**Background**

Opticians want a pair of rimless eyeglasses for people who wear glasses all day and want little to show on the face. The pair is sold with plain display lenses. The optician replaces these with drilled prescription lenses, and may do so several times in the frame's life. Buyers pay a premium price: looks and repair come before lowest cost. About 10,000 pairs are needed a year.

**Goals**

- Weigh no more than 20 g with plain lenses.
- Fit adult heads 140 to 155 mm wide at the ears, gripping with no more than 0.8 N a side.
- Bear 0.8 N outward at each ear bend without a lasting set.
- Let each nose pad settle by at least 5° in every direction, and let the optician set its height and depth.
- Fold each temple by at least 75°, one over the other. Temples stay where they are put, through 20,000 openings.
- Show some fine ornament at the front, in antique gold tones.

**Constraints**

- Size 49-22-145, measured to ISO 8624: lens width and gap within 0.5 mm, temple length within 3 mm.
- Lenses at least 34 mm high, to leave room for progressive prescriptions.
- Prescription lenses have a front radius of 106 mm and are 2 to 5 mm thick where they are held. All must go onto the same front.
- Lenses are changed with an optician's hand tools, without adhesive.
- Screw threads follow ISO 11381, so that trade spares fit.
- The glasses meet sweat, skin oil, cosmetics and daily cleaning. Nothing that rests on the skin may release nickel.

---

**What the head does to the frame**

With no rim, the lenses are part of the structure. A head pushes each temple outward at the ear bend, and that force runs through the hinge, the outer mount, the lens and the inner mount to the bridge, where it meets the force from the other side. The ear bend is 96 mm behind the hinge and about 107 mm behind the bridge. At 0.8 N the hinge sees 77 N·mm and the bridge 86 N·mm. These two moments size most of the metal.

I use titanium grade 2 for all the metal I make. It is light, stands up to sweat, contains no nickel to release, and stays soft enough for an optician to bend. Its least yield is 275 MPa. A beta titanium temple would yield near 800 MPa, but the rated load doesn't need it, and one grade keeps welding and colouring the same throughout.

**One bolt that must not pivot**

Each lens needs a mount at the nose and one at the temple. Two bolts a mount would stop it turning, but that makes eight holes to drill in matched pairs. With 3 mm washers the second hole is at least 3 mm from the first, so it either sits 7 mm in from the edge, in view, or spreads the metal along the edge.

I use one bolt and a brace that lies along the lens edge. The bolt and the brace's contact on both sides of it form a triangle. This needs a straight edge, so the lens becomes an octagon with soft corners: the two mounting sides are straight and the other six slightly crowned. It is about 49.2 mm wide and 38 mm high.

The hole is 4 mm from the edge, which leaves about 3.1 mm of plastic. The strap's brace face is 3.97 mm from its own hole, to be drawn 0.03 mm onto the lens. But the bolt has 0.025 mm of play to each side in the strap's 1.45 mm hole, which leaves 0.005 mm. Before release the face must move closer to the hole, by enough to cover this play and the drilling error. The brace is 7.8 mm long, but at the nose about 6.3 mm bears, because the lens corner curves away from one end.

The lens is 2.4 mm polycarbonate, which tolerates drilled holes. A nylon sleeve, 1.85 mm in a 1.8 mm hole, keeps thread off the plastic. It is 0.1 mm shorter than the lens is thick, so the lens takes the clamp. Tightened dry to 0.01 N·m, an M1.4 bolt pulls about 10 / (0.2 × 1.4) = 36 N, or 8 MPa under the washer.

A single cap nut would look neatest. The 8 mm bolt stands out of the washers by 5.9 mm less the lens thickness, so a cap tapped 2.8 mm deep would bottom before clamping any lens under 3.1 mm. An open nut therefore does the clamping, and a cap nut is jammed against it as lock and cover.

**Bridge, straps and end pieces**

A plain 1.5 mm wire bridge would reach 260 MPa at 86 N·mm, with almost no margin and no flat face for a strap. I press the bridge from bent wire instead, 2.1 mm deep. The dies part along its bow, and the upper one coins the scrolls and two slots in the same stroke. The slots are sunk 0.5 mm, not pierced. The leg is weakest where the pad arm's seat cuts its back, about 1.4 × 1.85 mm: 86 / (0.22 × 1.85 × 1.4²) = 108 MPa in shear, equivalent to about 187 MPa.

One strap shape serves all four mounts, 40,000 a year, which suits a die. Its ear seat, brace face and hole are then milled in one set-up, because their relation is what stops the turning. The neck's weakest section is about 1.65 × 1.4 mm. At the nose it bends: 86 / 0.54 = 159 MPa. At the temple the lens edge lies at 45°, so the neck bends and twists: 113 MPa with 86 MPa of shear, equivalent to about 190 MPa.

The end pieces are pressed too, with 3.5° of draft toward dies that face the grooved side, and the fork is milled afterwards. I keep the hinge close to the lens, which makes the front 126.6 mm across the hinge barrels.

**A temple cut from sheet**

The temple should be slim and springy, yet end in a blunt 4.8 mm knob. Cutting it whole from 4.8 mm plate would mean removing nearly four-fifths of the thickness along most of its length. I laser-cut the spring from 1 mm sheet, from hinge eye to behind the ear. The inward sweep comes with the cut, and only the downward bend, at 30 mm radius, has to be rolled.

The spring is 2.2 mm wide in front and 1.2 mm behind. At 2.2 mm throughout, the rear would be about six times stiffer and would grip harder. The highest stress is near 45 mm from the hinge, where it is 1.4 mm wide with rounded corners: 0.8 × 51 / 0.28 = 146 MPa.

Two ribs welded above and below give the front its 3 mm height and stiffen it vertically. The turned tip joins 126 mm along, 30 mm past the ear bend, so the side force puts no moment on that weld.

**Hinge and nose**

The eye turns on a plain 1.37 mm screw shank, and its square heel meets the fork floor to stop the opening. The heel bears up to 1.5 mm from the axis, so the screw takes 77 / 1.5 = 51 N, or 37 MPa on the eye. A cupped bronze washer on each side keeps friction on the eye as it wears. The screw has 1.3 mm of thread in the lower knuckle, thanks to a small boss. The hinge axis leans 3° inward, so one folded temple dips and the other crosses over it.

At 87° the first tip would be 1 mm from the far display lens, and would strike a lens over 3.4 mm thick there. So a lug on the inner side of the eye meets the fork floor at 84°, which keeps the tip some 6 mm further back. With the temple open, the lug stands 0.5 mm out of the barrel toward the head, so its corner is cut off.

Each pad hangs by a stud in a small box: a 1.4 mm hole on an M1.2 screw lets it settle. The box sits on a gooseneck of 1.1 mm wire that pliers can reset. Pads, boxes, screws, bolts, nuts, washers and sleeves are all bought trade fittings.

**Putting it together**

Straps and pad arms are laser-welded to the bridge under argon, in jigs, as are boxes to pad arms, straps to end pieces, and ribs and tips to temples. The seams are polished and the metal anodised after welding, so the joints take the colour too. Then the pads go in. Sleeves are pressed into the lenses, the lenses bolted to the bridge and the end pieces to the lenses. At each hinge one washer is laid on the lower knuckle, the eye slides in over it, the second washer is pushed in from outside, and the screw follows.

**Against the brief**

- Mass: met, 17 g of the 20 g allowed.
- Size: met, with 49.2 mm lenses, a 22 mm gap and 147 mm temples: 0.2 mm off where 0.5 mm is allowed, and 2 mm where 3 mm is.
- Lens height: met, 38 mm against 34 mm.
- Head fit and grip: to be tested. The open temples stand about 125 mm apart at the ear bends, so a 155 mm head spreads each by 15 mm. I estimate 0.6 to 0.7 N. The front is narrow, and wide heads rely on this spring.
- 0.8 N without set: the metal stays below yield, at about 190 MPa at most. The lens around its holes is to be tested.
- Pads: met. They rock 13° one way and 8° the other, and tilt and lean 6° each way, against 5°. The arms bend for height and depth.
- Folding: met, 84° for the first temple and 79° for the second, against 75°.
- Holding any angle, and 20,000 openings: to be tested.
- Lenses 2 to 5 mm thick: not met until spares are packed with each pair. At 2 mm the bolt must be trimmed. Above 4 mm the cap nut has under three turns on the 8 mm bolt, and at 5 mm none, so four bolts of 9 mm must be packed. At 5 mm these stand out of the washers by 6.9 - 5 = 1.9 mm: 1 mm for the open nut and 0.9 mm, or three turns, for the cap. Four sleeves of 5 mm must go in too, to be cut to the new lens, as those fitted are only 2.3 mm long. The model and its list of pieces don't yet have these spares.
- Lens change by hand tools, without adhesive: met. The bolt head and both nuts are 2.2 mm hexagons.
- ISO 11381 threads: met, M1.4 and M1.2.
- Sweat and nickel: the temples are anodised titanium, so they comply. The pads are titanium too, but gilt, and gilding often lies on nickel: the supplier must show that theirs doesn't, or I need ungilt pads. The nuts and hard washers are gilt nickel silver, and the bolts and screws gilt stainless steel, which also holds nickel. Where one can touch the skin, it needs a release test. Polycarbonate can crack at a stressed hole in some cosmetics and cleaners, so mounted lenses have to be soaked in these first.
- Ornament: met, with scrolls on the bridge and grooves on the end pieces. The colour is to be judged on samples.
- Cost: not costed.

Two more weak spots stay open. Pulling the temples 40 mm a side apart takes an estimated 1.6 to 1.9 N, which would carry the bridge leg past 275 MPa. A push on a folded temple, from perhaps 1.5 N, will bend the slim shaft. The closing stop also passes that push on to the strap, 88 mm from the folded ear bend. The strap's neck reaches 275 MPa at 86 × 275 / 190 = 124 N·mm, or about 1.4 N there. I have yet to hear from the buyer whether the pair must survive such handling. If so, the bridge leg, strap neck and shaft must be thicker.

design.py (build123d, millimetres) builds the pieces and their assembly, and ends with product, the parts list, where each made piece names the folder of its shop programs. Its other words: bodies: what moves as one, the first standing still; joins: how the copies of a body hold; joints: a tree, each at 0 in the pose drawn; holds_by: the pair that keeps a setting, or hand, or load; lifted: off the floor for this move; stops: copies that meet at the end of a range; order: each copy with the way it comes from, and how far; show: about six seconds of the product at work; yearly: how many are made in a year; spec: the ratings, loads, sizes and flows of such a product; turn: leaves its place by turning; tolerances: datums, sizes and fits that matter, by piece.

FILE: design.py
"""Rimless eyeglasses. Left and right are the wearer's: left lies at +x."""
from functools import cache
from math import asin, cos, degrees, radians, sin, sqrt, tan

from build123d import *


# Bridge, straps and end pieces are pressed from pure titanium, which the optician can bend to a new lens.
METAL, LENS_PLASTIC = "titanium grade 2", "PC"

# Lens: x outward, y up, z forward from the middle of its front. A plain demonstration lens, moulded to its outline
LENS_W, LENS_GAP, LENS_T, SAFETY_BEVEL = 49, 22, 2.4, 0.15
LENS_R = 106  # base curve 5
EDGE = LENS_W / 2  # from the middle to each of the two sides that carry a strap
DIAGONAL = EDGE * sqrt(2)
CORNERS = [(-EDGE, -7, 10), (-13.2, -18.7, 7), (14.8, -17.8, 4), (24.4, -6.2, 4), (24, DIAGONAL - 24, 5),
           (DIAGONAL - 19.3, 19.3, 6), (-16.6, 17.9, 8), (-EDGE, 7.8, 5)]  # x, y, radius
CROWNS = [0.2, 0.5, 0.3, 0.5, 0, 0.3, 0.3, 0]  # of the side after each corner
HOLE_IN = 4  # from the edge
NOSE_SIDE, TEMPLE_SIDE = (180, 3.5), (45, 4.3)  # the way the side faces, and the hole's place along it
LEAN = degrees(asin((EDGE - HOLE_IN) / LENS_R))  # the holes stand square to the lens
TILT, WRAP, EDGE_BACK = 6, 3.5, 2.6
FRONT_AT = (0, 0.5, 18.55)

# Lens fastening, spectacle thread M1.4 x 0.3 to ISO 11381
THREAD, PITCH, TAP_DRILL, CLEAR = 1.4, 0.3, 1.1, 1.45
HEX_AF, HEX_FACE, HEX_BEVEL = 2.2, 1.6, 30
BOLT_HEAD, NUT_T = 0.9, 1
CAP_L, CAP_HEX, COLLAR_L, CAP_COLLAR_D, DOME_D = 3.4, 1.2, 0.6, 1.9, 2.1
BOLT_L, CAP_TAPPED, CAP_DRILLED = 8, 2.8, 3  # the nut has three turns on lenses up to 5 thick; under 2.4 the bolt is trimmed
LENS_HOLE, SLEEVE_D = 1.8, 1.85  # pressed in, and tight on the bolt
SLEEVE_L = LENS_T - 0.1  # cut to the lens from 5 long
WASHER_D, WASHER_T = 3, 0.2  # nylon lies on both faces of the lens

# Strap: origin at the lens hole, y toward the lens edge, z forward
EAR_D, FLARE_R, SEAT_R, FALL_R = 3, 1.3, 1.7, 6.3
EAR_T, NECK_W = 1.5, 1.6
BRACE_L, BRACE_T, BRACE_DEEP, BRACE_END = 7.8, 0.9, 2.9, 1
PINCH = 0.03  # the bolt draws the brace so far onto the lens edge
SOFT = 0.25  # edge radius of the metalwork

# Bridge: x across, y up, z forward; one half is listed
ARCH = [(5.2, 11.6), (9.4, 9.7), (8.7, 6.5), (8.6, 4.9), (11, 4.9), (11, 2.1), (8.6, 2.1), (8.8, 0.1), (7.5, 0.1),
        (7.2, 4), (7.2, 7.3), (4.5, 9.2)]
CREST_TOP, CREST_UNDER = 11.15, 8.9
BOW = [(0, 0.4), (4.5, 0), (7.2, -1)]  # the front face, from the middle to the leg
BRIDGE_T = 2.1  # a die fills no less, so the crest is as deep as the legs
SLOT_FROM, SLOT_TO, SLOT_W, SLOT_DEEP = (4.7, 10.45), (7.9, 8.85), 0.6, 0.5  # sunk, not pierced
SCROLLS = [(0.95, 10, 0.55, -30, 250), (2.5, 10.1, 0.5, 150, 250)]  # x, y, radius, start, sweep
LINE_W, LINE_DEEP = 0.2, 0.12  # engraving

# End piece and hinge: origin in the middle of the hinge, x outward, y rearward, z up
HINGE_AT, DROOP, SPLAY = (61.8, 12.6, 34), 3.5, 1
CANT = 3  # the screw leans inward, so that a folded temple dips and the other crosses over it
BARREL_R, BLOCK_H, FORK_W, FORK_FLOOR = 1.5, 3.1, 1.3, 1.6
EYE_HOLE, SHANK_D, SHANK_L = 1.4, 1.37, 1.55  # the eye turns on the screw's plain shank
HEAD_SEAT_D, HEAD_SUNK = 2.1, 0.5
BOSS_D, BOSS_H = 2.4, 0.4  # under the lower knuckle, for one diameter of thread
ARM_FRONT = [(-8, -9.8), (-2.1, -8.8), (-0.6, -3.2), (BARREL_R, -2.4)]
ARM_BACK = [(-BARREL_R, -1.5), (-3.8, -6.9), (-8, -8.8)]
ARM_RADII = [4, 2, 0.8, 0.6, 2, 2.4]
ARM_FACING, DRAFT = 45, 3.5  # the grooved face looks forward and outward, and so do the dies
WAIST = [(-13, 1.45), (-10.5, 1.4), (-5.5, 1.2), (-1.5, BLOCK_H / 2)]  # along that face, half the height
GROOVES = [[(-9.3, 0.9), (-5.6, 0.75), (-1.3, 1.1)], [(-8.9, 0.45), (-7.6, 0.35), (-6.2, 0.3)],
           [(-4.4, 0.3), (-2.9, 0.6), (-1.3, 0.65)], [(-3, 0.2), (-2.2, 0.25), (-1.3, 0.2)]]  # arcs in its upper half
FOLD, SECOND_FOLD = 84, 79  # a stop keeps the first temple's tip off a thick far lens; the second temple comes to lie on the first

SHEET_T, SHAFT_W, SHAFT_CORNER, SHAFT_OUT, EYE_R, NECK_Y = 1, 1.2, 0.35, 0.55, 1.4, 3
SWEEP_FROM, SWEEP_R, SWEEP = 85, 60, 19  # the blank curves inward
BEND_FROM, BEND_R, BEND = 97.5, 30, 41.4  # and is bent down behind the ear
NECK = 2 * (BARREL_R - SHAFT_OUT)
BLADE = [(NECK_Y, NECK, 0.1), (10, 2.2, 0.15), (33, 2.2, 0.2), (45, 1.4, 0.3), (65, SHAFT_W, SHAFT_CORNER),
         (SWEEP_FROM, SHAFT_W, SHAFT_CORNER)]  # y, width, corner
RIB_AT, RIB_L, RIB_W, RIDGE_W, RIDGE_H, RIB_RAMP, RIB_END, RIB_R = 18.5, 29, 1.5, 0.8, 0.3, 6, 0.2, 30
MOUTH_D, CONE_L, CONE_D, KNOB_D, KNOB_L = 1.8, 18, 3.6, 4.8, 3
FLARE = [(121, SHAFT_W, SHAFT_CORNER), (126, MOUTH_D, SHAFT_CORNER)]  # length from the hinge, width, corner
TANG_W, TANG_L, SOCKET_D, SOCKET_L = 0.6, 3, 1.2, 3.5  # the tip's seat
CUP_D, CUP_T = 2.8, (FORK_W - SHEET_T) / 2  # a cupped washer on each side of the eye, drawn as squeezed from 0.2

# Pad arm, box and pad; box and pad have their origin on the screw, y toward the nose, z up
PAD_WIRE, ARM_BENDS, ARM_TAIL = 1.1, [(2.4, 0, 180, 2.4)], 4
ARM_AT, ARM_LEAN, ARM_SWING, PAD_SWING = (8.3, 0.6), 7, 17, 157
BOX_W, BOX_BACK, BOX_MOUTH, BOX_TOP, BOX_UNDER = 2.7, 1.55, 1.25, 1.6, 1.1
COLLAR_D, COLLAR_H = 2, 0.35
ARM_SUNK, SOCKET_DEEP, WELD_GAP = 0.2, 0.35, 0.06  # the seats of the arm's ends
STUD_T, STUD_HALF, STUD_PLAY, POCKET_W, STUD_HOLE = 0.7, 1, 0.2, 1.1, 1.4  # the stud hangs on its screw with play all round
PAD_L, PAD_W, PAD_T, PAD_CROWN, PAD_R, PAD_BACK, PAD_LEAN = 11.6, 7, 1, 0.4, 28, 1.9, 8
PAD_THREAD, PAD_PITCH = 1.2, 0.25  # spectacle thread M1.2 x 0.25
ROCK = [-13, 8]  # either way the stud meets the roof of the pocket
SCREW_L = 3  # of hinge and pad screws

ABOVE, BELOW = (Align.CENTER, Align.CENTER, Align.MIN), (Align.CENTER, Align.CENTER, Align.MAX)


def wire_line(bends, tail):
    """A bent wire's centre line, starting along z, and the place of its end."""
    at = Location()
    with BuildLine() as line:
        for feed, turn, angle, radius in bends:
            start = at * Pos(0, 0, feed) * Rot(0, 0, turn)
            Line(at.position, start.position)
            middle, at = (start * Pos(radius, 0, 0) * Rot(0, a, 0) * Pos(-radius, 0, 0) for a in (angle / 2, angle))
            ThreePointArc(start.position, middle.position, at.position)
        end = at * Pos(0, 0, tail)
        Line(at.position, end.position)
    return line.wire(), end


def on_blank(length):
    """The place on the temple's flat blank, so far from the hinge along its middle."""
    arc = min(max(length - SWEEP_FROM, 0), SWEEP_R * radians(SWEEP))
    return Pos(SHAFT_OUT - SWEEP_R, SWEEP_FROM) * Rot(0, 0, degrees(arc / SWEEP_R)) * Pos(SWEEP_R, length - SWEEP_FROM - arc)


def on_temple(length):
    """The same place once the blank is bent."""
    flat = on_blank(length)
    arc = min(max(flat.position.Y - BEND_FROM, 0), BEND_R * radians(BEND))
    return Pos(0, BEND_FROM, -BEND_R) * Rot(-degrees(arc / BEND_R), 0, 0) * Pos(0, -BEND_FROM - arc, BEND_R) * flat


def strap_place(facing, along):
    """Where a strap sits on the lens: at its hole, with the brace flat on the edge."""
    x, y = along, EDGE - HOLE_IN
    z = sqrt(LENS_R**2 - x**2 - y**2)
    return Rot(0, 0, facing - 90) * Pos(x, y, z - LENS_R) * Rot(0, degrees(asin(x / sqrt(x**2 + z**2))), 0)


def across(place):
    """The same place on the right side."""
    (x, y, z), (a, b, c) = place.position, place.orientation
    return Location((-x, y, z), (a, -b, -c))


def both(*places):
    return [*places, *map(across, places)]


FRONT = Pos(FRONT_AT) * Rot(90 + TILT, 0, 0)
SAG = LENS_R - sqrt(LENS_R**2 - EDGE**2)
LENS = FRONT * Pos(LENS_GAP / 2, 0, -EDGE_BACK) * Rot(0, WRAP, 0) * Pos(EDGE, 0, SAG + LENS_T / 2)
ON_LENS = [strap_place(*NOSE_SIDE), strap_place(*TEMPLE_SIDE)]
STRAPS = [LENS * place for place in ON_LENS]
EAR = Rot(-LEAN, 0, 0)
BRACE_BACK = Pos(0, HOLE_IN + BRACE_T, 0) * Rot(-90, 0, 0)  # the face that bridge and end piece are welded to
HINGE = Pos(HINGE_AT) * Rot(-DROOP, 0, -SPLAY) * Rot(0, -CANT, 0)
ARM_VIEW = Plane.XZ.rotated((0, 0, ARM_FACING))
EAR_BEND = HINGE * on_temple(96)
TAIL = on_temple(FLARE[-1][0]) * Rot(-90, 0, 0)
RIBS = [HINGE * Pos(SHAFT_OUT, RIB_AT) * Rot(0, turn, 0) * Pos(0, 0, SHEET_T / 2) for turn in (0, 180)]
CUPS = [HINGE * Pos(0, 0, z) for z in (SHEET_T / 2, -FORK_W / 2)]
LEG_BACK = BOW[-1][1] - BRIDGE_T
ARM_SEAT = Pos(*ARM_AT, LEG_BACK - PAD_WIRE / 2 + ARM_SUNK) * Rot(0, 0, ARM_LEAN) * Rot(-90, 0, 90 - ARM_SWING)
PAD_ARM = FRONT * ARM_SEAT
PAD = PAD_ARM * wire_line(ARM_BENDS, ARM_TAIL)[1] * Rot(180, 0, PAD_SWING) * Pos(0, 0, SOCKET_DEEP - COLLAR_H - BOX_TOP)
PLATE = Pos(0, PAD_BACK, 0) * Rot(-PAD_LEAN, 0, 0)


def rims(part):
    """The edges in which a part's upright walls end."""
    walls = part.faces().filter_by(lambda f: abs(f.normal_at().Z) < 0.01)
    return ShapeList(e for f in walls for e in f.edges() if abs(e.tangent_at(0.5).Z) < 0.99)


@cache
def make_left_lens(drilled=True):
    with BuildPart() as lens:
        with Locations(Pos(0, 0, -LENS_R) * Rot(90, 0, -90)):
            Sphere(LENS_R)
            Sphere(LENS_R - LENS_T, mode=Mode.SUBTRACT)
        with BuildSketch() as outline:
            with BuildLine():
                for a, b, crown in zip(CORNERS, CORNERS[1:] + CORNERS[:1], CROWNS):
                    SagittaArc(a[:2], b[:2], -crown) if crown else Line(a[:2], b[:2])
            make_face()
            for x, y, radius in CORNERS:
                fillet(outline.vertices().sort_by_distance((x, y, 0))[0], radius)
        extrude(amount=EDGE, both=True, mode=Mode.INTERSECT)
        chamfer(rims(lens), SAFETY_BEVEL)
        if drilled:
            with Locations(*[place * EAR for place in ON_LENS]):
                Hole(LENS_HOLE / 2, 2 * LENS_T)
    return lens.part


def make_right_lens(drilled=True):
    return mirror(make_left_lens(drilled), Plane.YZ)


def ear_underside(y):
    return WASHER_T / cos(radians(LEAN)) - y * tan(radians(LEAN))


def rebate(floor=0, wall=0):
    """The room in which the lens lies, with so much stock under the ear and on the brace."""
    edge = HOLE_IN - PINCH - wall
    with BuildPart() as room:
        with BuildSketch(Plane.YZ):
            Polygon((edge, ear_underside(edge) - floor), (-EAR_D, ear_underside(-EAR_D) - floor), (-EAR_D, -BRACE_L), (edge, -BRACE_L), align=None)
        extrude(amount=BRACE_L, both=True)
    return room.part


def make_lens_strap(machined=True):
    top, brace = WASHER_T + EAR_T, BRACE_T + PINCH
    with BuildPart() as strap:
        with BuildSketch(Plane.XY.offset(-2 * BRACE_DEEP)) as outline:
            with Locations((0, (WASHER_T + EAR_T / 2) * sin(radians(LEAN)))):
                Circle(EAR_D / 2)
            Rectangle(NECK_W, HOLE_IN, align=(Align.CENTER, Align.MIN))
            with Locations((0, HOLE_IN + BRACE_T - brace / 2)):
                RectangleRounded(BRACE_L, brace, 0.4)
            fillet(outline.vertices().filter_by(lambda v: abs(abs(v.X) - NECK_W / 2) < 0.01), FLARE_R)
        extrude(amount=3 * BRACE_DEEP)
        with BuildSketch(EAR * Plane.XZ.location):  # the front falls away from the bolt's seat
            with BuildLine():
                seat = Line((0, top), (SEAT_R, top))
                fall = JernArc(seat @ 1, (1, 0), FALL_R, -90)
                Polyline(fall @ 1, (0, top - FALL_R), seat @ 0)
            make_face()
        revolve(axis=Axis(EAR), mode=Mode.INTERSECT)
        fillet(rims(strap).filter_by(lambda e: e.center().Z > -BRACE_DEEP), SOFT)
        with BuildSketch(Plane.XZ):  # round ends of the brace
            RectangleRounded(BRACE_L + 0.1, 2 * BRACE_DEEP, BRACE_END)
        extrude(amount=BRACE_L, both=True, mode=Mode.INTERSECT)
        if machined:
            add(rebate(), mode=Mode.SUBTRACT)
            with Locations(EAR):
                Hole(CLEAR / 2, 2 * top)
    return strap.part


def bridge_plan(sunk=0):
    """The bridge's bow as seen from above, drawn out to more than its height."""
    leg_z, bow = BOW[-1][1], [(-x, z) for x, z in BOW[:0:-1]] + BOW
    with BuildPart() as plan:
        with BuildSketch(Plane.XZ.shift_origin((0, 0, -sunk))):
            with BuildLine():
                front = Spline(*bow, tangents=[(1, 0), (1, 0)])
                rear = Spline(*[(x, z - BRIDGE_T) for x, z in bow], tangents=[(1, 0), (1, 0)])
                for end, x in enumerate((-LENS_GAP, LENS_GAP)):
                    Polyline(front @ end, (x, leg_z), (x, LEG_BACK), rear @ end)
            make_face()
        extrude(amount=LENS_GAP, both=True)
    return plan.part


def make_bridge():
    (top_x, top_y), (under_x, under_y) = ARCH[0], ARCH[-1]
    with BuildPart() as bridge:
        with BuildSketch() as outline:
            with BuildLine():
                Polyline(*ARCH)
                mirror(about=Plane.YZ)
                ThreePointArc((-top_x, top_y), (0, CREST_TOP), (top_x, top_y))
                ThreePointArc((-under_x, under_y), (0, CREST_UNDER), (under_x, under_y))
            make_face()
            fillet(outline.vertices(), 0.45)
        extrude(amount=2 * BRIDGE_T, both=True)
        add(bridge_plan(), mode=Mode.INTERSECT)
        fillet(rims(bridge), SOFT)
        with BuildPart(mode=Mode.SUBTRACT):  # the shoulders' slots
            with BuildSketch(Plane.XY.offset(BRIDGE_T / 2)):
                SlotArc(Edge.make_line(SLOT_FROM, SLOT_TO), SLOT_W)
                mirror(about=Plane.YZ)
            extrude(amount=1.4 * BRIDGE_T, dir=(0, 0, -1))
            add(bridge_plan(SLOT_DEEP), mode=Mode.SUBTRACT)
        with BuildPart(mode=Mode.SUBTRACT):  # engraved scrolls
            with BuildSketch(Plane.XY.offset(BRIDGE_T / 2)):
                for x, y, radius, start, sweep_angle in SCROLLS:
                    SlotArc(Edge.make_circle(radius, Plane((x, y, 0)), start, start + sweep_angle), LINE_W)
                mirror(about=Plane.YZ)
            extrude(amount=BRIDGE_T, dir=(0, 0, -1))
            add(bridge_plan(LINE_DEEP), mode=Mode.SUBTRACT)
        for place in both(FRONT.inverse() * STRAPS[0] * BRACE_BACK):
            split(bisect_by=Plane(place))
        with Locations(*both(ARM_SEAT)):  # seats for the pad arms
            Cylinder(PAD_WIRE / 2 + WELD_GAP, 2 * ARM_BENDS[0][0], align=ABOVE, mode=Mode.SUBTRACT)
    return bridge.part


def end_plan():
    heel = (BARREL_R, BARREL_R)
    with BuildSketch() as plan:
        with BuildLine():
            Polyline((0, BARREL_R), heel, *ARM_FRONT[::-1], *ARM_BACK[::-1], (-BARREL_R, 0))
            RadiusArc((-BARREL_R, 0), (0, BARREL_R), BARREL_R)
        make_face()
        for corner, radius in zip([*ARM_FRONT[1:], heel, *ARM_BACK[:2]], ARM_RADII):
            fillet(plan.vertices().sort_by_distance((*corner, 0))[0], radius)
    return plan.sketch


@cache
def make_left_end_piece(machined=True):
    with BuildPart() as end:
        extrude(end_plan(), BLOCK_H, both=True)
        with BuildSketch(ARM_VIEW):
            with BuildLine():
                waist = Spline(*WAIST, tangents=[(1, 0), (1, 0)])
                Polyline(waist @ 1, (BLOCK_H, BLOCK_H / 2), (BLOCK_H, 0))
                Line(waist @ 0, (WAIST[0][0], 0))
                mirror(about=Plane.XZ)
            make_face()
        extrude(amount=4 * BLOCK_H, both=True, mode=Mode.INTERSECT)
        fillet(rims(end), SOFT)
        with BuildSketch(Plane.YZ.rotated((0, 0, ARM_FACING))):  # draft on the block's top and underside
            reach = BLOCK_H / 2 / tan(radians(DRAFT))
            Polygon((-reach, 0), (0, -BLOCK_H / 2), (reach, 0), (0, BLOCK_H / 2), align=None)
        extrude(amount=5 * BLOCK_H, both=True, mode=Mode.INTERSECT)
        with BuildPart(mode=Mode.SUBTRACT):  # grooves along the outer face
            with BuildSketch(ARM_VIEW.offset(0.7)):
                for points in GROOVES:
                    SlotArc(Edge.make_three_point_arc(*points), LINE_W)
                mirror(about=Plane.XZ)
            extrude(amount=2 * BLOCK_H, dir=ARM_VIEW.z_dir)
            extrude(Pos(-LINE_DEEP * ARM_VIEW.z_dir) * end_plan(), BLOCK_H, both=True, mode=Mode.SUBTRACT)
        split(bisect_by=Plane(HINGE.inverse() * STRAPS[1] * BRACE_BACK))
        Cylinder(BOSS_D / 2, BLOCK_H / 2 + BOSS_H, align=BELOW)
        if machined:
            with Locations((0, -FORK_FLOOR, 0)):  # the fork
                Box(4 * BARREL_R, 4 * BARREL_R, FORK_W, align=(Align.CENTER, Align.MIN, Align.CENTER), mode=Mode.SUBTRACT)
            with Locations((0, 0, BLOCK_H / 2)):
                CounterBoreHole(CLEAR / 2, HEAD_SEAT_D / 2, HEAD_SUNK, BLOCK_H / 2)
                Hole(THREAD / 2)
    return end.part


def make_right_end_piece(machined=True):
    return mirror(make_left_end_piece(machined), Plane.YZ)


def temple_eye(stock=0):
    """Its square heel stops on the floor of the fork when open, and the lug on its inner side when folded."""
    heel, inner = -FORK_FLOOR - stock, BARREL_R - NECK
    with BuildSketch() as eye:
        Circle(EYE_R)
        Polygon((0, -EYE_R), (0.4, heel), (BARREL_R, heel), (BARREL_R, NECK_Y), (inner, NECK_Y), (inner, 0), align=None)
        Polygon((0, 0), (-BARREL_R, 0), (-BARREL_R, heel + 0.3), (0.3 - BARREL_R, heel), (-0.4, heel), rotation=-FOLD, align=None)
    return eye.sketch


@cache
def make_left_temple_shaft():
    curve = [(length, SHAFT_W, SHAFT_CORNER) for length in range(SWEEP_FROM, FLARE[0][0] + 1, 3)]
    with BuildPart() as temple:
        extrude(temple_eye(), SHEET_T / 2, both=True)
        Hole(EYE_HOLE / 2)
        for sections in (BLADE, curve, FLARE):
            for length, width, corner in sections:
                with BuildSketch(on_temple(length) * Plane.XZ.location):
                    RectangleRounded(width, SHEET_T, corner)
            loft(ruled=sections is not curve)
        with Locations(TAIL):
            Box(TANG_W, SHEET_T, TANG_L, align=ABOVE)
    return temple.part


def make_right_temple_shaft():
    return mirror(make_left_temple_shaft(), Plane.YZ)


def make_temple_rib():
    half = [(RIB_L / 2, 0), (RIB_L / 2, RIB_END), (RIB_L / 2 - RIB_RAMP, SHEET_T)]
    with BuildPart() as rib:
        for width, height in ((RIB_W, SHEET_T - RIDGE_H), (RIDGE_W, SHEET_T)):
            with BuildSketch():
                SlotOverall(RIB_L, width, rotation=90)
            extrude(amount=height)
            fillet(rib.edges().group_by(Axis.Z)[-1], SOFT)
        with BuildSketch(Plane.YZ) as side:
            Polygon(*half, *[(-y, z) for y, z in half[::-1]], align=None)
            fillet(side.vertices().group_by(Axis.Y)[-1], RIB_R)
        extrude(amount=RIB_W, both=True, mode=Mode.INTERSECT)
    return rib.part


def make_temple_tip():
    collar = (KNOB_D - CONE_D) / 2
    rim, end = (KNOB_D / 2, CONE_L + collar), (0, CONE_L + KNOB_L)
    with BuildPart() as tip:
        with BuildSketch(Plane.XZ):
            with BuildLine():
                Polyline(end, (0, SOCKET_L), (SOCKET_D / 2, SOCKET_L), (SOCKET_D / 2, 0), (MOUTH_D / 2, 0), (CONE_D / 2, CONE_L))
                RadiusArc((CONE_D / 2, CONE_L), rim, -collar)
                TangentArc(rim, end, tangent=(0, 1))
            make_face()
        revolve(axis=Axis.Z)
    return tip.part


def make_pad_arm():
    with BuildPart() as arm:
        with BuildSketch():
            Circle(PAD_WIRE / 2)
        sweep(path=wire_line(ARM_BENDS, ARM_TAIL)[0])
    return arm.part

def make_pad_box():
    inside = STUD_HALF + STUD_PLAY
    with BuildPart() as box:
        with BuildSketch(Plane.XY.offset(-BOX_UNDER)):
            with Locations((0, (BOX_MOUTH - BOX_BACK) / 2)):
                RectangleRounded(BOX_W, BOX_BACK + BOX_MOUTH, 0.35)
        extrude(amount=BOX_UNDER + BOX_TOP)
        fillet(rims(box), SOFT)
        with Locations((0, 0, BOX_TOP)):
            Cylinder(COLLAR_D / 2, COLLAR_H, align=ABOVE)
        with Locations((0, 0, BOX_TOP + COLLAR_H)):
            Hole(PAD_WIRE / 2 + WELD_GAP, SOCKET_DEEP)
        with Locations((0, -inside, inside)):  # the pocket is open below
            Box(POCKET_W, BOX_W, BOX_W, align=(Align.CENTER, Align.MIN, Align.MAX), mode=Mode.SUBTRACT)
        with Locations(Plane.YZ):
            Hole(PAD_THREAD / 2)
    return box.part

def make_nose_pad():
    with BuildPart() as pad:
        with BuildSketch(PLATE * Plane.XZ.location):
            Ellipse(PAD_W / 2, PAD_L / 2)
        extrude(amount=PAD_BACK, both=True)
        with BuildSketch(PLATE):  # the face is crowned across its width
            with BuildLine():
                face = ThreePointArc((-PAD_W, PAD_T - 4 * PAD_CROWN), (0, PAD_T), (PAD_W, PAD_T - 4 * PAD_CROWN))
                Line(face @ 0, face @ 1)
            make_face()
            split(bisect_by=Plane.XZ, keep=Keep.BOTTOM)
        revolve(axis=Axis(PLATE * Pos(0, -PAD_R, 0) * Rot(0, 90, 0)), mode=Mode.INTERSECT)
        fillet(pad.edges().filter_by(lambda e: e.length > 2 * PAD_T), SOFT)
        with BuildSketch(Plane.YZ) as stud:
            with Locations((-STUD_HALF, 0)):
                Rectangle(STUD_HALF + PAD_BACK + PAD_T / 3, 2 * STUD_HALF, align=(Align.MIN, Align.CENTER))
            fillet(stud.vertices().group_by(Axis.X)[0].sort_by(Axis.Y)[0], 0.9)
        extrude(amount=STUD_T / 2, both=True)
        with Locations(Plane.YZ):
            Hole(STUD_HOLE / 2, STUD_T)
    return pad.part


def hexagon(height):
    """A hexagon whose upper corners are turned off."""
    with BuildPart() as head:
        with BuildSketch():
            RegularPolygon(HEX_AF / 2, 6, major_radius=False)
        extrude(amount=height)
        Cone(HEX_FACE / 2 + height / tan(radians(HEX_BEVEL)), HEX_FACE / 2, height, align=ABOVE, mode=Mode.INTERSECT)
    return head.part


def make_lens_bolt():
    with BuildPart() as bolt:
        add(hexagon(BOLT_HEAD))
        Cylinder(THREAD / 2, BOLT_L, align=BELOW)
        chamfer(bolt.edges().group_by(Axis.Z)[0], PITCH / 2)
    return bolt.part


def make_lens_nut():
    with BuildPart() as nut:
        add(hexagon(NUT_T))
        Hole(THREAD / 2)
    return nut.part


def make_cap_nut():
    with BuildPart() as nut:
        Cylinder(CAP_COLLAR_D / 2, COLLAR_L, align=ABOVE)
        with Locations((0, 0, COLLAR_L)):
            add(hexagon(CAP_HEX))
            Cylinder(DOME_D / 2, CAP_L - COLLAR_L - DOME_D / 2, align=ABOVE)
        with Locations((0, 0, CAP_L - DOME_D / 2)):
            Sphere(DOME_D / 2)
        Hole(THREAD / 2, CAP_TAPPED)
        Hole(TAP_DRILL / 2, CAP_DRILLED)
    return nut.part


def make_washer(d, thick):
    with BuildPart() as washer:
        Cylinder(d / 2, thick, align=ABOVE)
        Hole(CLEAR / 2)
    return washer.part


def make_lens_sleeve():
    with BuildPart() as sleeve:
        Cylinder(WASHER_D / 2, WASHER_T, align=ABOVE)
        Cylinder(SLEEVE_D / 2, SLEEVE_L, align=BELOW)
        Hole(THREAD / 2)
    return sleeve.part


def make_screw(d, pitch, head, high):
    """A slotted spectacle screw."""
    with BuildPart() as screw:
        Cylinder(head / 2, high, align=ABOVE)
        fillet(screw.edges().group_by(Axis.Z)[-1], high * 0.35)
        with Locations((0, 0, high)):
            Box(2 * head, d / 4, high, mode=Mode.SUBTRACT)
        Cylinder(d / 2, SCREW_L, align=BELOW)
        chamfer(screw.edges().group_by(Axis.Z)[0], pitch * 0.6)
    return screw.part


def make_hinge_screw():
    with BuildPart() as screw:
        add(make_screw(THREAD, PITCH, 2, 0.8))
        Cylinder(THREAD, SHANK_L, align=BELOW, mode=Mode.SUBTRACT)
        Cylinder(SHANK_D / 2, SHANK_L, align=BELOW)
    return screw.part


HOLES = both(*[place * EAR for place in STRAPS])
NUTS = [place * Pos(0, 0, -LENS_T - 2 * WASHER_T) * Rot(180, 0, 0) for place in HOLES]
PAD_SCREWS = both(PAD * Pos(BOX_W / 2, 0, 0) * Rot(0, 90, 0))

if __name__ == "__main__":
    strap, bolt, sleeve, nut, cap = make_lens_strap(), make_lens_bolt(), make_lens_sleeve(), make_lens_nut(), make_cap_nut()
    rib, tip, arm, box, pad = make_temple_rib(), make_temple_tip(), make_pad_arm(), make_pad_box(), make_nose_pad()
    washer, cup = make_washer(WASHER_D, WASHER_T), make_washer(CUP_D, CUP_T)
    hinge_screw, pad_screw = make_hinge_screw(), make_screw(PAD_THREAD, PAD_PITCH, 1.8, 0.7)
    assembly = Compound(children=[
        FRONT * make_bridge(),  # Bridge-1
        LENS * make_left_lens(),  # Left lens-1
        across(LENS) * make_right_lens(),  # Right lens-1
        *[place * strap for place in both(*STRAPS)],  # Lens strap
        HINGE * make_left_end_piece(),  # Left end piece-1
        across(HINGE) * make_right_end_piece(),  # Right end piece-1
        *[place * sleeve for place in HOLES],  # Lens sleeve
        *[place * Pos(0, 0, WASHER_T + EAR_T) * bolt for place in HOLES],  # Lens bolt
        *[place * Pos(0, 0, -LENS_T - WASHER_T) * washer for place in HOLES],  # Soft washer
        *[place * Pos(0, 0, -LENS_T - 2 * WASHER_T) * washer for place in HOLES],  # Hard washer
        *[place * nut for place in NUTS],  # Lens nut
        *[place * Pos(0, 0, NUT_T) * cap for place in NUTS],  # Cap nut
        *[place * arm for place in (PAD_ARM, across(PAD_ARM) * Rot(0, 0, 180))],  # Pad arm
        *[place * box for place in both(PAD)],  # Pad box
        *[place * pad for place in both(PAD)],  # Nose pad
        *[place * pad_screw for place in PAD_SCREWS],  # Pad screw
        HINGE * make_left_temple_shaft(),  # Left temple shaft-1
        across(HINGE) * make_right_temple_shaft(),  # Right temple shaft-1
        *[place * rib for place in both(*RIBS)],  # Temple rib
        *[place * tip for place in both(HINGE * TAIL)],  # Temple tip
        *[place * cup for place in both(*CUPS)],  # Hinge washer
        *[place * hinge_screw for place in both(HINGE * Pos(0, 0, BLOCK_H / 2 - HEAD_SUNK) * Rot(0, 0, -50))],  # Hinge screw
    ])


def way(place, local=(0, 0, 1)):
    return list((place * Pos(local)).position - place.position)


def thread(male, d, pitch, start, end):
    return {"male": male, "d": d, "pitch": pitch, "from": start, "to": end}


def made(folder, finish, material=METAL, **more):
    return {"folder": folder, "material": material, "finish": finish, **more}


def bought(name, material, finish, grams, *threads):
    return {"bought": name, "material": material, "finish": finish, "grams": grams, **({"threads": threads} if threads else {})}


def put(copy, place, local=(0, 0, 1), travel=8):
    return {"put": [copy], "from": way(place, local), "travel": travel}


def fasten(n):
    """One lens mount, put together dry: the nut is drawn to 0.01 N m (8 MPa on the lens), and the cap is jammed against it."""
    behind = ("Soft washer", "Hard washer", "Lens nut", "Cap nut")
    return [put(f"Lens bolt-{n}", HOLES[n - 1], travel=10), *[put(f"{piece}-{n}", HOLES[n - 1], (0, 0, -1), 4) for piece in behind]]


GREY_GOLD, OLD_GOLD, GOLD = "#807565 antique gold", "#b49460 antique gold", "gold"
KNUCKLE_THREAD = [thread(False, THREAD, PITCH, [0, 0, -FORK_W / 2], [0, 0, -BLOCK_H / 2 - BOSS_H])]
SPREAD = 0.8  # newtons with which a wide head presses each open temple at its ear bend; a usual one presses with 0.4
SIDES = [(1, "Left", "left", lambda place: place, 1), (2, "Right", "right", across, -1)]

product = {
    "name": "Rimless eyeglasses",
    "yearly": 10000,
    "pieces": {
        "Bridge": made("bridge", GREY_GOLD),
        "Left lens": made("left_lens", "clear", LENS_PLASTIC),
        "Right lens": made("right_lens", "clear", LENS_PLASTIC),
        "Lens strap": made("lens_strap", GREY_GOLD),
        "Left end piece": made("left_end_piece", GREY_GOLD, threads=KNUCKLE_THREAD),
        "Right end piece": made("right_end_piece", GREY_GOLD, threads=KNUCKLE_THREAD),
        "Pad arm": made("pad_arm", GREY_GOLD),
        "Left temple shaft": made("left_temple_shaft", OLD_GOLD),
        "Right temple shaft": made("right_temple_shaft", OLD_GOLD),
        "Temple rib": made("temple_rib", OLD_GOLD),
        "Temple tip": made("temple_tip", OLD_GOLD),
        "Pad box": bought("weld-on box for screw-in nose pads, M1.2, titanium", METAL, GREY_GOLD, 0.06,
                          thread(False, PAD_THREAD, PAD_PITCH, [BOX_W / 2, 0, 0], [-BOX_W / 2, 0, 0])),
        "Nose pad": bought("screw-in nose pad 11.6 x 7, titanium, gilt", METAL, GOLD, 0.26),
        "Lens bolt": bought("bolt for rimless lenses M1.4 x 8, hexagon head, stainless, gilt", "stainless steel 316", GOLD, 0.11,
                            thread(True, THREAD, PITCH, [0, 0, -BOLT_L], [0, 0, -1.5 * PITCH])),
        "Lens nut": bought("spectacle nut M1.4, 2.2 across flats, gilt", "nickel silver", GOLD, 0.02, thread(False, THREAD, PITCH, [0, 0, 0], [0, 0, NUT_T])),
        "Cap nut": bought("spectacle cap nut M1.4 x 3.4, 2.2 across flats, gilt", "nickel silver", GOLD, 0.06,
                          thread(False, THREAD, PITCH, [0, 0, 0], [0, 0, CAP_TAPPED])),
        "Lens sleeve": bought("flanged bush for rimless lenses 1.4 x 1.85 x 5, cut to length, flange 3 x 0.2, nylon", "PA6", "white plastic", 0.004),
        "Soft washer": bought("spectacle washer 1.45 x 3 x 0.2, nylon", "PA6", "white plastic", 0.001),
        "Hard washer": bought("spectacle washer 1.45 x 3 x 0.2, gilt", "nickel silver", GOLD, 0.009),
        "Hinge washer": bought("spectacle hinge spring washer 1.45 x 2.8 x 0.12, cupped to 0.2, bronze", "phosphor bronze", "bronze", 0.005),
        "Hinge screw": bought("spectacle hinge screw M1.4 x 3, plain shank, head 2, slotted, stainless, nylon patch", "stainless steel 304", GOLD, 0.05,
                              thread(True, THREAD, PITCH, [0, 0, -SHANK_L], [0, 0, -SCREW_L])),
        "Pad screw": bought("spectacle screw M1.2 x 3, head 1.8, slotted, stainless, nylon patch", "stainless steel 304", GOLD, 0.03,
                            thread(True, PAD_THREAD, PAD_PITCH, [0, 0, 0], [0, 0, -SCREW_L])),
    },
    "bodies": {"front": ["Bridge-1"],
               **{f"{side} temple": [f"{Side} temple shaft-1", f"Temple rib-{2 * n - 1}", f"Temple rib-{2 * n}", f"Temple tip-{n}"] for n, Side, side, _, _ in SIDES},
               **{f"{side} pad": [f"Nose pad-{n}"] for n, _, side, _, _ in SIDES}},
    # Laser welds under argon, in jigs that set each piece's angle; the seams are polished before the colour goes on
    "joins": [join for n, Side, *_ in SIDES for join in [
        [f"Lens strap-{2 * n - 1}", "Bridge-1", "weld"], [f"Lens strap-{2 * n}", f"{Side} end piece-1", "weld"],
        [f"Pad arm-{n}", "Bridge-1", "weld"], [f"Pad box-{n}", f"Pad arm-{n}", "weld"],
        *[[part, f"{Side} temple shaft-1", "weld"] for part in (f"Temple rib-{2 * n - 1}", f"Temple rib-{2 * n}", f"Temple tip-{n}")],
        *[[f"Lens sleeve-{k}", f"{Side} lens-1", "press"] for k in (2 * n - 1, 2 * n)]]],
    # The cupped washers keep about 9 N on the eye as it wears; the screw adds to that and sets the friction.
    # Either temple folds through its whole range if it goes first; the other then stops at SECOND_FOLD
    # A pad rocks on its screw, and tilts and leans by the play of its stud, until it lies flat on the nose
    "joints": [joint for n, Side, side, here, sign in SIDES for joint in [
        {"name": f"{side} hinge", "type": "hinge", "on": "front", "moves": f"{side} temple", "at": list(here(HINGE).position),
         "axis": way(here(HINGE), (0, 0, sign)), "range": [0, FOLD], "lifted": True, "holds_by": [f"Hinge washer-{2 * n - 1}", f"{Side} temple shaft-1"]},
        {"name": f"{side} rock", "type": "ball", "on": "front", "moves": f"{side} pad", "at": list(here(PAD).position),
         "axis": way(here(PAD), (1, 0, 0)), "range": {"turn": ROCK, "tilt": [-6, 6], "lean": [-6, 6]}, "holds_by": "load"}]],
    "stops": [{"joint": f"{side} hinge", "at": angle, "between": [f"{Side} temple shaft-1", f"{Side} end piece-1"]}
              for _, Side, side, *_ in SIDES for angle in (0, FOLD)],
    "spec": {"grams": 17, "loads": [{"on": f"{Side} temple shaft-1", "newtons": SPREAD, "way": [sign, 0, 0], "at": list(here(EAR_BEND).position)}
                                    for _, Side, _, here, sign in SIDES]},
    # The lens holes keep their grip on the sleeves, and the eyes their small play on the screws
    "tolerances": {piece: held for _, Side, _, here, sign in SIDES for piece, held in [
        (f"{Side} lens", {"datums": [[-sign * EDGE, 0, -SAG - LENS_T / 2]], "features": [
            {"at": list(here(place * EAR * Pos(0, 0, -LENS_T / 2)).position), "d": LENS_HOLE, "size": "H9"} for place in ON_LENS]}),
        (f"{Side} temple shaft", {"datums": [[sign, -FORK_FLOOR, 0]], "features": [{"at": [0, 0, 0], "d": EYE_HOLE, "size": "H9"}]})]},
    "order": [
        {"group": "bridge", "steps": [{"put": ["Bridge-1"]}, *[step for n, _, _, here, _ in SIDES for step in [
            put(f"Lens strap-{2 * n - 1}", here(STRAPS[0]), (0, -1, 0)), put(f"Pad arm-{n}", FRONT, (0, 0, -1)), put(f"Pad box-{n}", here(PAD), (0, 0, -1))]]]},
        *[group for n, Side, side, here, _ in SIDES for group in [
            {"group": f"{side} end", "steps": [{"put": [f"{Side} end piece-1"]}, put(f"Lens strap-{2 * n}", here(STRAPS[1]), (0, -1, 0))]},
            {"group": f"{side} temple", "steps": [{"put": [f"{Side} temple shaft-1"]}, put(f"Temple tip-{n}", here(HINGE * TAIL)),
                                                  put(f"Temple rib-{2 * n - 1}", here(RIBS[0])), put(f"Temple rib-{2 * n}", here(RIBS[1]))]}]],
        {"put": ["@bridge"]},
        *[step for n, _, _, here, _ in SIDES for step in [put(f"Nose pad-{n}", here(PAD), (0, 0, -1), 12), put(f"Pad screw-{n}", PAD_SCREWS[n - 1], travel=4)]],
        *[step for n, Side, side, here, sign in SIDES for step in [
            {"group": f"{side} lens", "steps": [{"put": [f"{Side} lens-1"]}, *[put(f"Lens sleeve-{k}", HOLES[k - 1]) for k in (2 * n - 1, 2 * n)]]},
            put(f"@{side} lens", here(STRAPS[0]) * EAR, (0, -1, 0), 15), *fasten(2 * n - 1),
            put(f"@{side} end", HOLES[2 * n - 1], (0, 1, 0), 12), *fasten(2 * n),
            # One washer is laid on the lower knuckle and the eye slides in over it; the other is pushed in from outside and wedges all three
            put(f"Hinge washer-{2 * n}", here(HINGE), (0, 1, 0), 4), put(f"@{side} temple", here(HINGE), (0, 1, 0)),
            put(f"Hinge washer-{2 * n - 1}", here(HINGE), (sign, 0, 0), 4), put(f"Hinge screw-{n}", here(HINGE))]],
    ],
    "show": [{"move": {"left rock.turn": 6, "right rock.turn": 6}, "seconds": 0.4}, {"move": {"left rock.turn": 0, "right rock.turn": 0}, "seconds": 0.4},
             {"move": {"left hinge": FOLD}, "seconds": 1.3}, {"move": {"right hinge": SECOND_FOLD}, "seconds": 1.3},
             {"move": {"right hinge": 0}, "seconds": 1.3}, {"move": {"left hinge": 0}, "seconds": 1.3}],
}
